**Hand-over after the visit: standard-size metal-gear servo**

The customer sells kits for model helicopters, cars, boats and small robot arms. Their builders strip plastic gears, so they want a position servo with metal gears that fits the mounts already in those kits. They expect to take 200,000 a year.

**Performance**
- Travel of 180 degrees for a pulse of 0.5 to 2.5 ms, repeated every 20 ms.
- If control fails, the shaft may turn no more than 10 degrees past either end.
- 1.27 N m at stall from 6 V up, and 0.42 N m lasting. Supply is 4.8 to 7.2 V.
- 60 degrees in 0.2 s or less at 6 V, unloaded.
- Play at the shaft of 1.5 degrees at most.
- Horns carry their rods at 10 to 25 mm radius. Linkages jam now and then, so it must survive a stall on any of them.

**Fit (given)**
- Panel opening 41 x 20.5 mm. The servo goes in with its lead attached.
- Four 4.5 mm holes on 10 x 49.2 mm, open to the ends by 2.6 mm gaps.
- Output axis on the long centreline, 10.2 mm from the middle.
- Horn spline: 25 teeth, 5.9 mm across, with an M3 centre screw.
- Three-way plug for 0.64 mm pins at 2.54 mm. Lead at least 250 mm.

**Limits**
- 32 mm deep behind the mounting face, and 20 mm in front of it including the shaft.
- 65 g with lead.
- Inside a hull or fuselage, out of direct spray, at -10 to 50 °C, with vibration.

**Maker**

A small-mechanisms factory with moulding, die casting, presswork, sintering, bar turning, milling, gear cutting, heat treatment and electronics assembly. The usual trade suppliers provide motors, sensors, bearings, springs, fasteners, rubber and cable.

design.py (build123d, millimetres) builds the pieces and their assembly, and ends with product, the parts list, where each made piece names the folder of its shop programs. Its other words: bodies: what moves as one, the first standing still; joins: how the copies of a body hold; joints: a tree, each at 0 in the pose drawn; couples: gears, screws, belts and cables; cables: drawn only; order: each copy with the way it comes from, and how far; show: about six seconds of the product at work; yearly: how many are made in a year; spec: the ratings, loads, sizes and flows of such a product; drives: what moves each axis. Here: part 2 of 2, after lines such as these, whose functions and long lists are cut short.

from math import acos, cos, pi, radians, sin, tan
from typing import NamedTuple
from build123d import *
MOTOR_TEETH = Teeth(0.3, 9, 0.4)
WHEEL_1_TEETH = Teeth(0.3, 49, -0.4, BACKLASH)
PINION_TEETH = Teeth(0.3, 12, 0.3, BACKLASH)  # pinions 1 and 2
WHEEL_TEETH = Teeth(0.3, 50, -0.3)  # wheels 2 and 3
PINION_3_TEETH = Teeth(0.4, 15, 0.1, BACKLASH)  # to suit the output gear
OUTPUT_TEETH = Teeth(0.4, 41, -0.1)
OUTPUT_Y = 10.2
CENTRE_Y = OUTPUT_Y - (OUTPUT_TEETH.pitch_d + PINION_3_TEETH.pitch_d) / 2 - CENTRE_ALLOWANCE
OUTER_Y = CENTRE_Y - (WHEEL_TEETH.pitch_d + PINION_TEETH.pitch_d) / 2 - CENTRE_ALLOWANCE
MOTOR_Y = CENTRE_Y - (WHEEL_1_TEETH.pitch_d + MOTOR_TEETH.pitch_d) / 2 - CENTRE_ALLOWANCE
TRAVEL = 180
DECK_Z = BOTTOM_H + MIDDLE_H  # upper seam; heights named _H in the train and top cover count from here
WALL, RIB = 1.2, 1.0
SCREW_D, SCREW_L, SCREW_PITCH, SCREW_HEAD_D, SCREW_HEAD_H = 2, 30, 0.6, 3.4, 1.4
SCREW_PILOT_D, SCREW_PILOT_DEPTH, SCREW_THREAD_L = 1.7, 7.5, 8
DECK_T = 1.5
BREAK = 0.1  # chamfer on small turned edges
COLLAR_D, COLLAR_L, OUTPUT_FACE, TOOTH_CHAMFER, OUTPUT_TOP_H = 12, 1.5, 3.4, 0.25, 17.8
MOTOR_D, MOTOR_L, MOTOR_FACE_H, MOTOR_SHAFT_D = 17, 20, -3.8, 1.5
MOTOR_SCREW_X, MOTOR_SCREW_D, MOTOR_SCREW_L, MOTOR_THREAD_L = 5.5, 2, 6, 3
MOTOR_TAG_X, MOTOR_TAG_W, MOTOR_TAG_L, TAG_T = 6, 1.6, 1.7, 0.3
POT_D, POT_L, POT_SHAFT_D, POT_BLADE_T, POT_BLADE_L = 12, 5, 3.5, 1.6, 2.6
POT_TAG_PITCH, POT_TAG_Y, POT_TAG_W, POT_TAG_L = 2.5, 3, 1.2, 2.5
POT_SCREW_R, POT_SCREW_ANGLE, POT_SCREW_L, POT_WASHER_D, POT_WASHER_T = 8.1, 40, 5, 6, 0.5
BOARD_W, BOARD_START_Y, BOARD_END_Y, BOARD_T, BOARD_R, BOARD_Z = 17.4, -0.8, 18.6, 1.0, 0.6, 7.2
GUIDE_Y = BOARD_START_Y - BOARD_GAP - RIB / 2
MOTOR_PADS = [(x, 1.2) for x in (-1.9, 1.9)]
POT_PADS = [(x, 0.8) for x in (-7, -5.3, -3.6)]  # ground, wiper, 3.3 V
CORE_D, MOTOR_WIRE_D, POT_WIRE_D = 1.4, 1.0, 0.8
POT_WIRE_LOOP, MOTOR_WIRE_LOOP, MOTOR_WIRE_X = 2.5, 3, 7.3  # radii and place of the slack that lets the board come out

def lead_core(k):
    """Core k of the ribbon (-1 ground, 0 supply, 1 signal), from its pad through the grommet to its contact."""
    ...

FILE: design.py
def motor_wire(k):
    """From under the board, through a loop of slack, to a tag of the motor."""
    (pad_x, pad_y), side, r = MOTOR_PADS[k], 2 * k - 1, MOTOR_WIRE_LOOP
    tag_z = DECK_Z + MOTOR_FACE_H - MOTOR_L - MOTOR_TAG_L + MOTOR_WIRE_D / 2
    start, end = Vector(pad_x, pad_y + r, BOARD_Z - r), Vector(side * MOTOR_WIRE_X, pad_y + r, WALL + MOTOR_WIRE_D / 2 + BREAK)
    way = [((pad_x, pad_y, BOARD_Z), (0, 0, -1)), (start, (0, 1, 0)), ((start + end) / 2 + (0, r, 0), (end - start).normalized()), (end, (0, -1, 0)),
           ((end.X, GUIDE_Y, end.Z), (0, -1, 0)), ((side * MOTOR_TAG_X, MOTOR_Y + MOTOR_TAG_W / 2, tag_z), (0, -1, 0))]
    return [["case", list(point), list(heading)] for point, heading in way]


def sensor_wire(k):
    """From the board, through a loop of slack, up to a tag of the potentiometer."""
    (pad_x, pad_y), pad_z, r = POT_PADS[k], BOARD_Z + BOARD_T, POT_WIRE_LOOP
    tag_x, tag_y, tag_z = (k - 1) * POT_TAG_PITCH, OUTPUT_Y + POT_TAG_Y, DECK_Z - DECK_T - POT_L - POT_TAG_L
    middle_z, up = (pad_z + tag_z) / 2, [0, 0, 1]
    way = [([pad_x, pad_y, pad_z], up), ([pad_x, pad_y + r, middle_z - r], [0, 1, 0]), ([tag_x, tag_y + r, middle_z - r], [0, 1, 0]),
           ([tag_x, tag_y + 2 * r, middle_z], up), ([tag_x, tag_y + r, middle_z + r], [0, -1, 0]), ([tag_x, tag_y, tag_z], up)]
    return [["case", point, heading] for point, heading in way]


def made(folder, material, finish, **more):
    return {"folder": folder, "material": material, "finish": finish, **more}


def hinge(name, y, **more):
    return {"name": name, "type": "hinge", "on": "case", "moves": name, "at": [0, y, DECK_Z], "axis": [0, 0, 1], **more}


def mesh(follows, drive, follower_teeth, driver_teeth, *between):
    return {"follows": follows, "drive": drive, "ratio": -driver_teeth.count / follower_teeth.count, "between": list(between)}


def put(*copies, way=1, travel=20):
    return {"put": list(copies), "from": [0, 0, way], "travel": travel}


def bearing(n):
    return [f"Bearing {part}-{n}" for part in ("outer ring", "balls", "inner ring")]


CASE_PLASTIC, GEAR_BRASS, PINION_STEEL = "PA6-GF30", "brass C360", "case-hardening steel 16MnCr5"
GEAR_STEEL = "heat-treated steel 25CrMo4"  # about 600 MPa yield, for the two most loaded wheels
MOTOR = "brushed DC motor 17 x 20, 6 V, 15000 rpm, 2.5 ohm, 7.6 mN m at 2 A, with varistor and knurled shaft"
POTENTIOMETER = "servo potentiometer 12 mm, 5k linear, 220 deg, flatted nylon shaft"
BEARING = "ball bearing MR106 open, 6 x 10 x 2.5"
PLUG = "JR servo plug, 3 crimp sockets at 2.54, 3 A"
STALL_TORQUE = 1.27  # N m: 7.6 mN m at the bridge's 2 A limit x 258 x 0.65

product = {
    "name": "Metal-gear digital servo, standard size",
    "yearly": 200000,
    "pieces": {
        "Middle case": made("middle_case", CASE_PLASTIC, "black plastic"),
        "Top cover": made("top_cover", CASE_PLASTIC, "black plastic"),
        "Bottom cover": made("bottom_cover", CASE_PLASTIC, "black plastic"),
        "Label": made("label", "PET", "black plastic"),
        "Grommet": made("grommet", "TPE", "black rubber"),
        "Pin bush": made("pin_bush", GEAR_BRASS, "brass"),
        "Motor pinion": made("motor_pinion", GEAR_BRASS, "brass"),
        "Wheel 1": made("wheel_1", GEAR_BRASS, "brass"),
        "Wheel 2": made("wheel_2", GEAR_BRASS, "brass"),
        "Wheel 3": made("wheel_3", GEAR_STEEL, "steel"),
        "Pinion 1": made("pinion_1", PINION_STEEL, "steel"),
        "Pinion 2": made("pinion_2", PINION_STEEL, "steel"),
        "Pinion 3": made("pinion_3", PINION_STEEL, "steel", set=True),
        "Output gear": made("output_gear", GEAR_STEEL, "blackened steel"),
        "Board": made("board", "FR4", "green"),
        "Centre pin": {"bought": "hardened needle roller 1.5 x 13.8, DIN 5402", "material": "hardened steel, 60 HRC", "finish": "ground steel", "grams": 0.19},
        "Outer pin": {"bought": "hardened needle roller 1.5 x 7.8, DIN 5402", "material": "hardened steel, 60 HRC", "finish": "ground steel", "grams": 0.11},
        "Stop pin": {"bought": "hardened dowel pin 2 m6 x 4, steel", "material": "hardened steel, 60 HRC", "finish": "ground steel", "grams": 0.1},
        "Bearing outer ring": {"bought": BEARING, "material": "bearing steel", "finish": "ground steel", "grams": 0.29},
        "Bearing balls": {"bought": BEARING, "material": "bearing steel", "finish": "steel", "grams": 0.09},
        "Bearing inner ring": {"bought": BEARING, "material": "bearing steel", "finish": "ground steel", "grams": 0.19},
        "Motor": {"bought": MOTOR, "material": "steel", "finish": "zinc steel", "grams": 17.6, "threads": [
            {"male": False, "d": MOTOR_SCREW_D, "pitch": 0.4, "from": [x, 0, 0], "to": [x, 0, -MOTOR_THREAD_L]} for x in (-MOTOR_SCREW_X, MOTOR_SCREW_X)]},
        "Motor shaft": {"bought": MOTOR, "material": "steel", "finish": "steel", "grams": 0.35},
        "Motor screw": {"bought": "ISO7045 M2x6"},
        "Potentiometer": {"bought": POTENTIOMETER, "material": "PBT", "finish": "dark grey plastic", "grams": 1.3},
        "Potentiometer shaft": {"bought": POTENTIOMETER, "material": "PA6", "finish": "black plastic", "grams": 0.12},
        "Potentiometer screw": {"bought": "thread-forming screw for plastics 2 x 5, pan washer head 6, cross recess", "material": "steel", "finish": "zinc steel", "grams": 0.3,
                                "threads": [{"male": True, "d": SCREW_D, "pitch": -SCREW_PITCH, "from": [0, 0, 0], "to": [0, 0, -POT_SCREW_L]}]},
        "Case screw": {"bought": "thread-forming screw for plastics 2 x 30, small pan head, cross recess", "material": "steel", "finish": "blackened steel", "grams": 0.65,
                       "threads": [{"male": True, "d": SCREW_D, "pitch": -SCREW_PITCH, "from": [0, 0, SCREW_THREAD_L - SCREW_L], "to": [0, 0, -SCREW_L]}]},
        "Plug": {"bought": PLUG, "material": "PA6", "finish": "black plastic", "grams": 0.2},
        "Plug contact": {"bought": PLUG, "material": "phosphor bronze", "finish": "gold", "grams": 0.08},
    },
    "bodies": {
        "case": ["Middle case-1"],
        "output": ["Output gear-1", "Stop pin-1", "Bearing outer ring-1", "Bearing inner ring-2", "Potentiometer shaft-1"],
        "gear 3": ["Wheel 3-1", "Pinion 3-1"],
        "gear 2": ["Wheel 2-1", "Pinion 2-1"],
        "gear 1": ["Wheel 1-1", "Pinion 1-1"],
        "rotor": ["Motor shaft-1", "Motor pinion-1"],
    },
    # The knurls of the motor shaft, the spigots and the bushes are drawn as plain oversize rounds
    "joins": [
        ["Motor pinion-1", "Motor shaft-1", "press"],
        ["Pinion 1-1", "Wheel 1-1", "press"],
        ["Pinion 2-1", "Wheel 2-1", "press"],
        ["Pinion 3-1", "Wheel 3-1", "press"],
        ["Pinion 3-1", "Wheel 3-1", "stake"],
        ["Stop pin-1", "Output gear-1", "press"],
        ["Potentiometer shaft-1", "Output gear-1", "press"],
        ["Bearing inner ring-1", "Middle case-1", "press"],
        ["Bearing outer ring-2", "Top cover-1", "press"],
        ["Outer pin-1", "Middle case-1", "press"],
        ["Pin bush-1", "Middle case-1", "press"],
        ["Pin bush-2", "Top cover-1", "press"],
        ["Pin bush-3", "Top cover-1", "press"],
        *[[f"Motor screw-{n}", "Motor-1", "glue"] for n in (1, 2)],  # thread locker
        ["Label-1", "Top cover-1", "glue"],  # self-adhesive
    ],
    "joints": [
        hinge("output", OUTPUT_Y, range=[-TRAVEL / 2, TRAVEL / 2]),  # as commanded; the stop pin meets its posts just beyond
        hinge("gear 3", CENTRE_Y),
        hinge("gear 2", OUTER_Y),
        hinge("gear 1", CENTRE_Y),
        hinge("rotor", MOTOR_Y),
    ],
    "couples": [
        mesh("gear 3", "output", PINION_3_TEETH, OUTPUT_TEETH, "Pinion 3-1", "Output gear-1"),
        mesh("gear 2", "gear 3", PINION_TEETH, WHEEL_TEETH, "Pinion 2-1", "Wheel 3-1"),
        mesh("gear 1", "gear 2", PINION_TEETH, WHEEL_TEETH, "Pinion 1-1", "Wheel 2-1"),
        mesh("rotor", "gear 1", MOTOR_TEETH, WHEEL_1_TEETH, "Motor pinion-1", "Wheel 1-1"),
    ],
    "drives": [{"joint": "output", "by": ["Motor-1", "Motor shaft-1"], "rated": 0.42, "peak": STALL_TORQUE, "speed": 345, "brake": False}],
    # Supply: 4.8 to 7.2 V from the receiver, 2 A at stall, by the red and brown cores (22 AWG) to J1 of the board.
    # Logic: 3.3 V, 10 mA, from regulator U2, for controller U1 and the potentiometer.
    # Command: a pulse of 0.5 to 2.5 ms by the orange core to J1 and U1. The host stops the servo by cutting the supply.
    # Motor: bridge Q1 to Q4 behind the resettable fuse F1, held by shunt R1 and U1 to 2 A, and to 0.66 A once a jam lasts, by two wires (26 AWG) from M1's pads.
    # Potentiometer: three wires from RV1's pads; its wiper goes to the converter of U1.
    # The lead is one bonded ribbon, drawn as three round cores
    "cables": [
        *[{"d": CORE_D, "finish": f"{colour} plastic", "through": lead_core(k)} for k, colour in ((-1, "#5a2a1e"), (0, "#c8281a"), (1, "#f08214"))],
        *[{"d": MOTOR_WIRE_D, "finish": "red plastic", "through": motor_wire(k)} for k in range(2)],
        *[{"d": POT_WIRE_D, "finish": f"{colour} plastic", "through": sensor_wire(k)} for k, colour in enumerate(("brown", "blue", "red"))],
    ],
    "order": [
        {"put": ["Middle case-1"]},
        put("Pin bush-1"),
        put("Centre pin-1", "Outer pin-1"),  # the first slips into its bush, the second is pressed
        {"group": "first gear", "steps": [{"put": ["Wheel 1-1"]}, put("Pinion 1-1")]},
        put("@first gear"),
        put(*bearing(1)),  # pressed by its inner ring; it stands over the rim of wheel 1
        put("Potentiometer-1", "Potentiometer shaft-1", way=-1, travel=35),  # with its three wires soldered on
        put("Potentiometer screw-1", "Potentiometer screw-2", way=-1, travel=30),
        {"group": "motor", "steps": [{"put": ["Motor-1", "Motor shaft-1"]}, put("Motor pinion-1")]},
        put("@motor", way=-1, travel=30),
        put("Motor screw-1", "Motor screw-2"),
        {"group": "second gear", "steps": [{"put": ["Wheel 2-1"]}, put("Pinion 2-1")]},
        put("@second gear"),
        {"group": "output shaft", "steps": [{"put": ["Output gear-1"]}, put("Stop pin-1")]},
        put("@output shaft"),  # at mid-travel, its slot pushed over the centred potentiometer's blade
        {"group": "third gear", "steps": [{"put": ["Wheel 3-1"]}, put("Pinion 3-1", way=-1)]},
        put("@third gear"),
        {"group": "cover", "steps": [{"put": ["Top cover-1"]}, put("Pin bush-2", "Pin bush-3", way=-1), put(*bearing(2), way=-1)]},  # the bearing by its outer ring
        put("@cover", travel=25),  # over greased teeth and pins
        put("Board-1", way=-1),  # with the case upside down and all eight wires soldered; U1 is zeroed through TP1
        put("Grommet-1", way=-1),
        put("Bottom cover-1", way=-1),
        put(*[f"Case screw-{n}" for n in range(1, 5)], way=-1, travel=35),
        put("Label-1"),
        put("Plug-1", *[f"Plug contact-{n}" for n in range(1, 4)]),  # comes crimped to the lead, which goes in with the grommet
    ],
    "show": [
        {"move": {"output": TRAVEL / 2}, "seconds": 1.2},
        {"move": {"output": -TRAVEL / 2}, "seconds": 2},
        {"move": {"output": TRAVEL / 4}, "seconds": 1.6},
        {"move": {"output": 0}, "seconds": 1.2},
    ],
    "spec": {
        "grams": 55,
        "volts": 6,
        "watts": 12,
        "mates": [["Output gear-1", "M3"]],
        "loads": [
            {"joint": "output", "newton_metres": STALL_TORQUE},
            {"on": "Output gear-1", "newtons": 127, "way": [1, 0, 0], "at": [0, OUTPUT_Y, DECK_Z + OUTPUT_TOP_H]},  # a rod on a 10 mm horn, at stall
        ],
    },
}
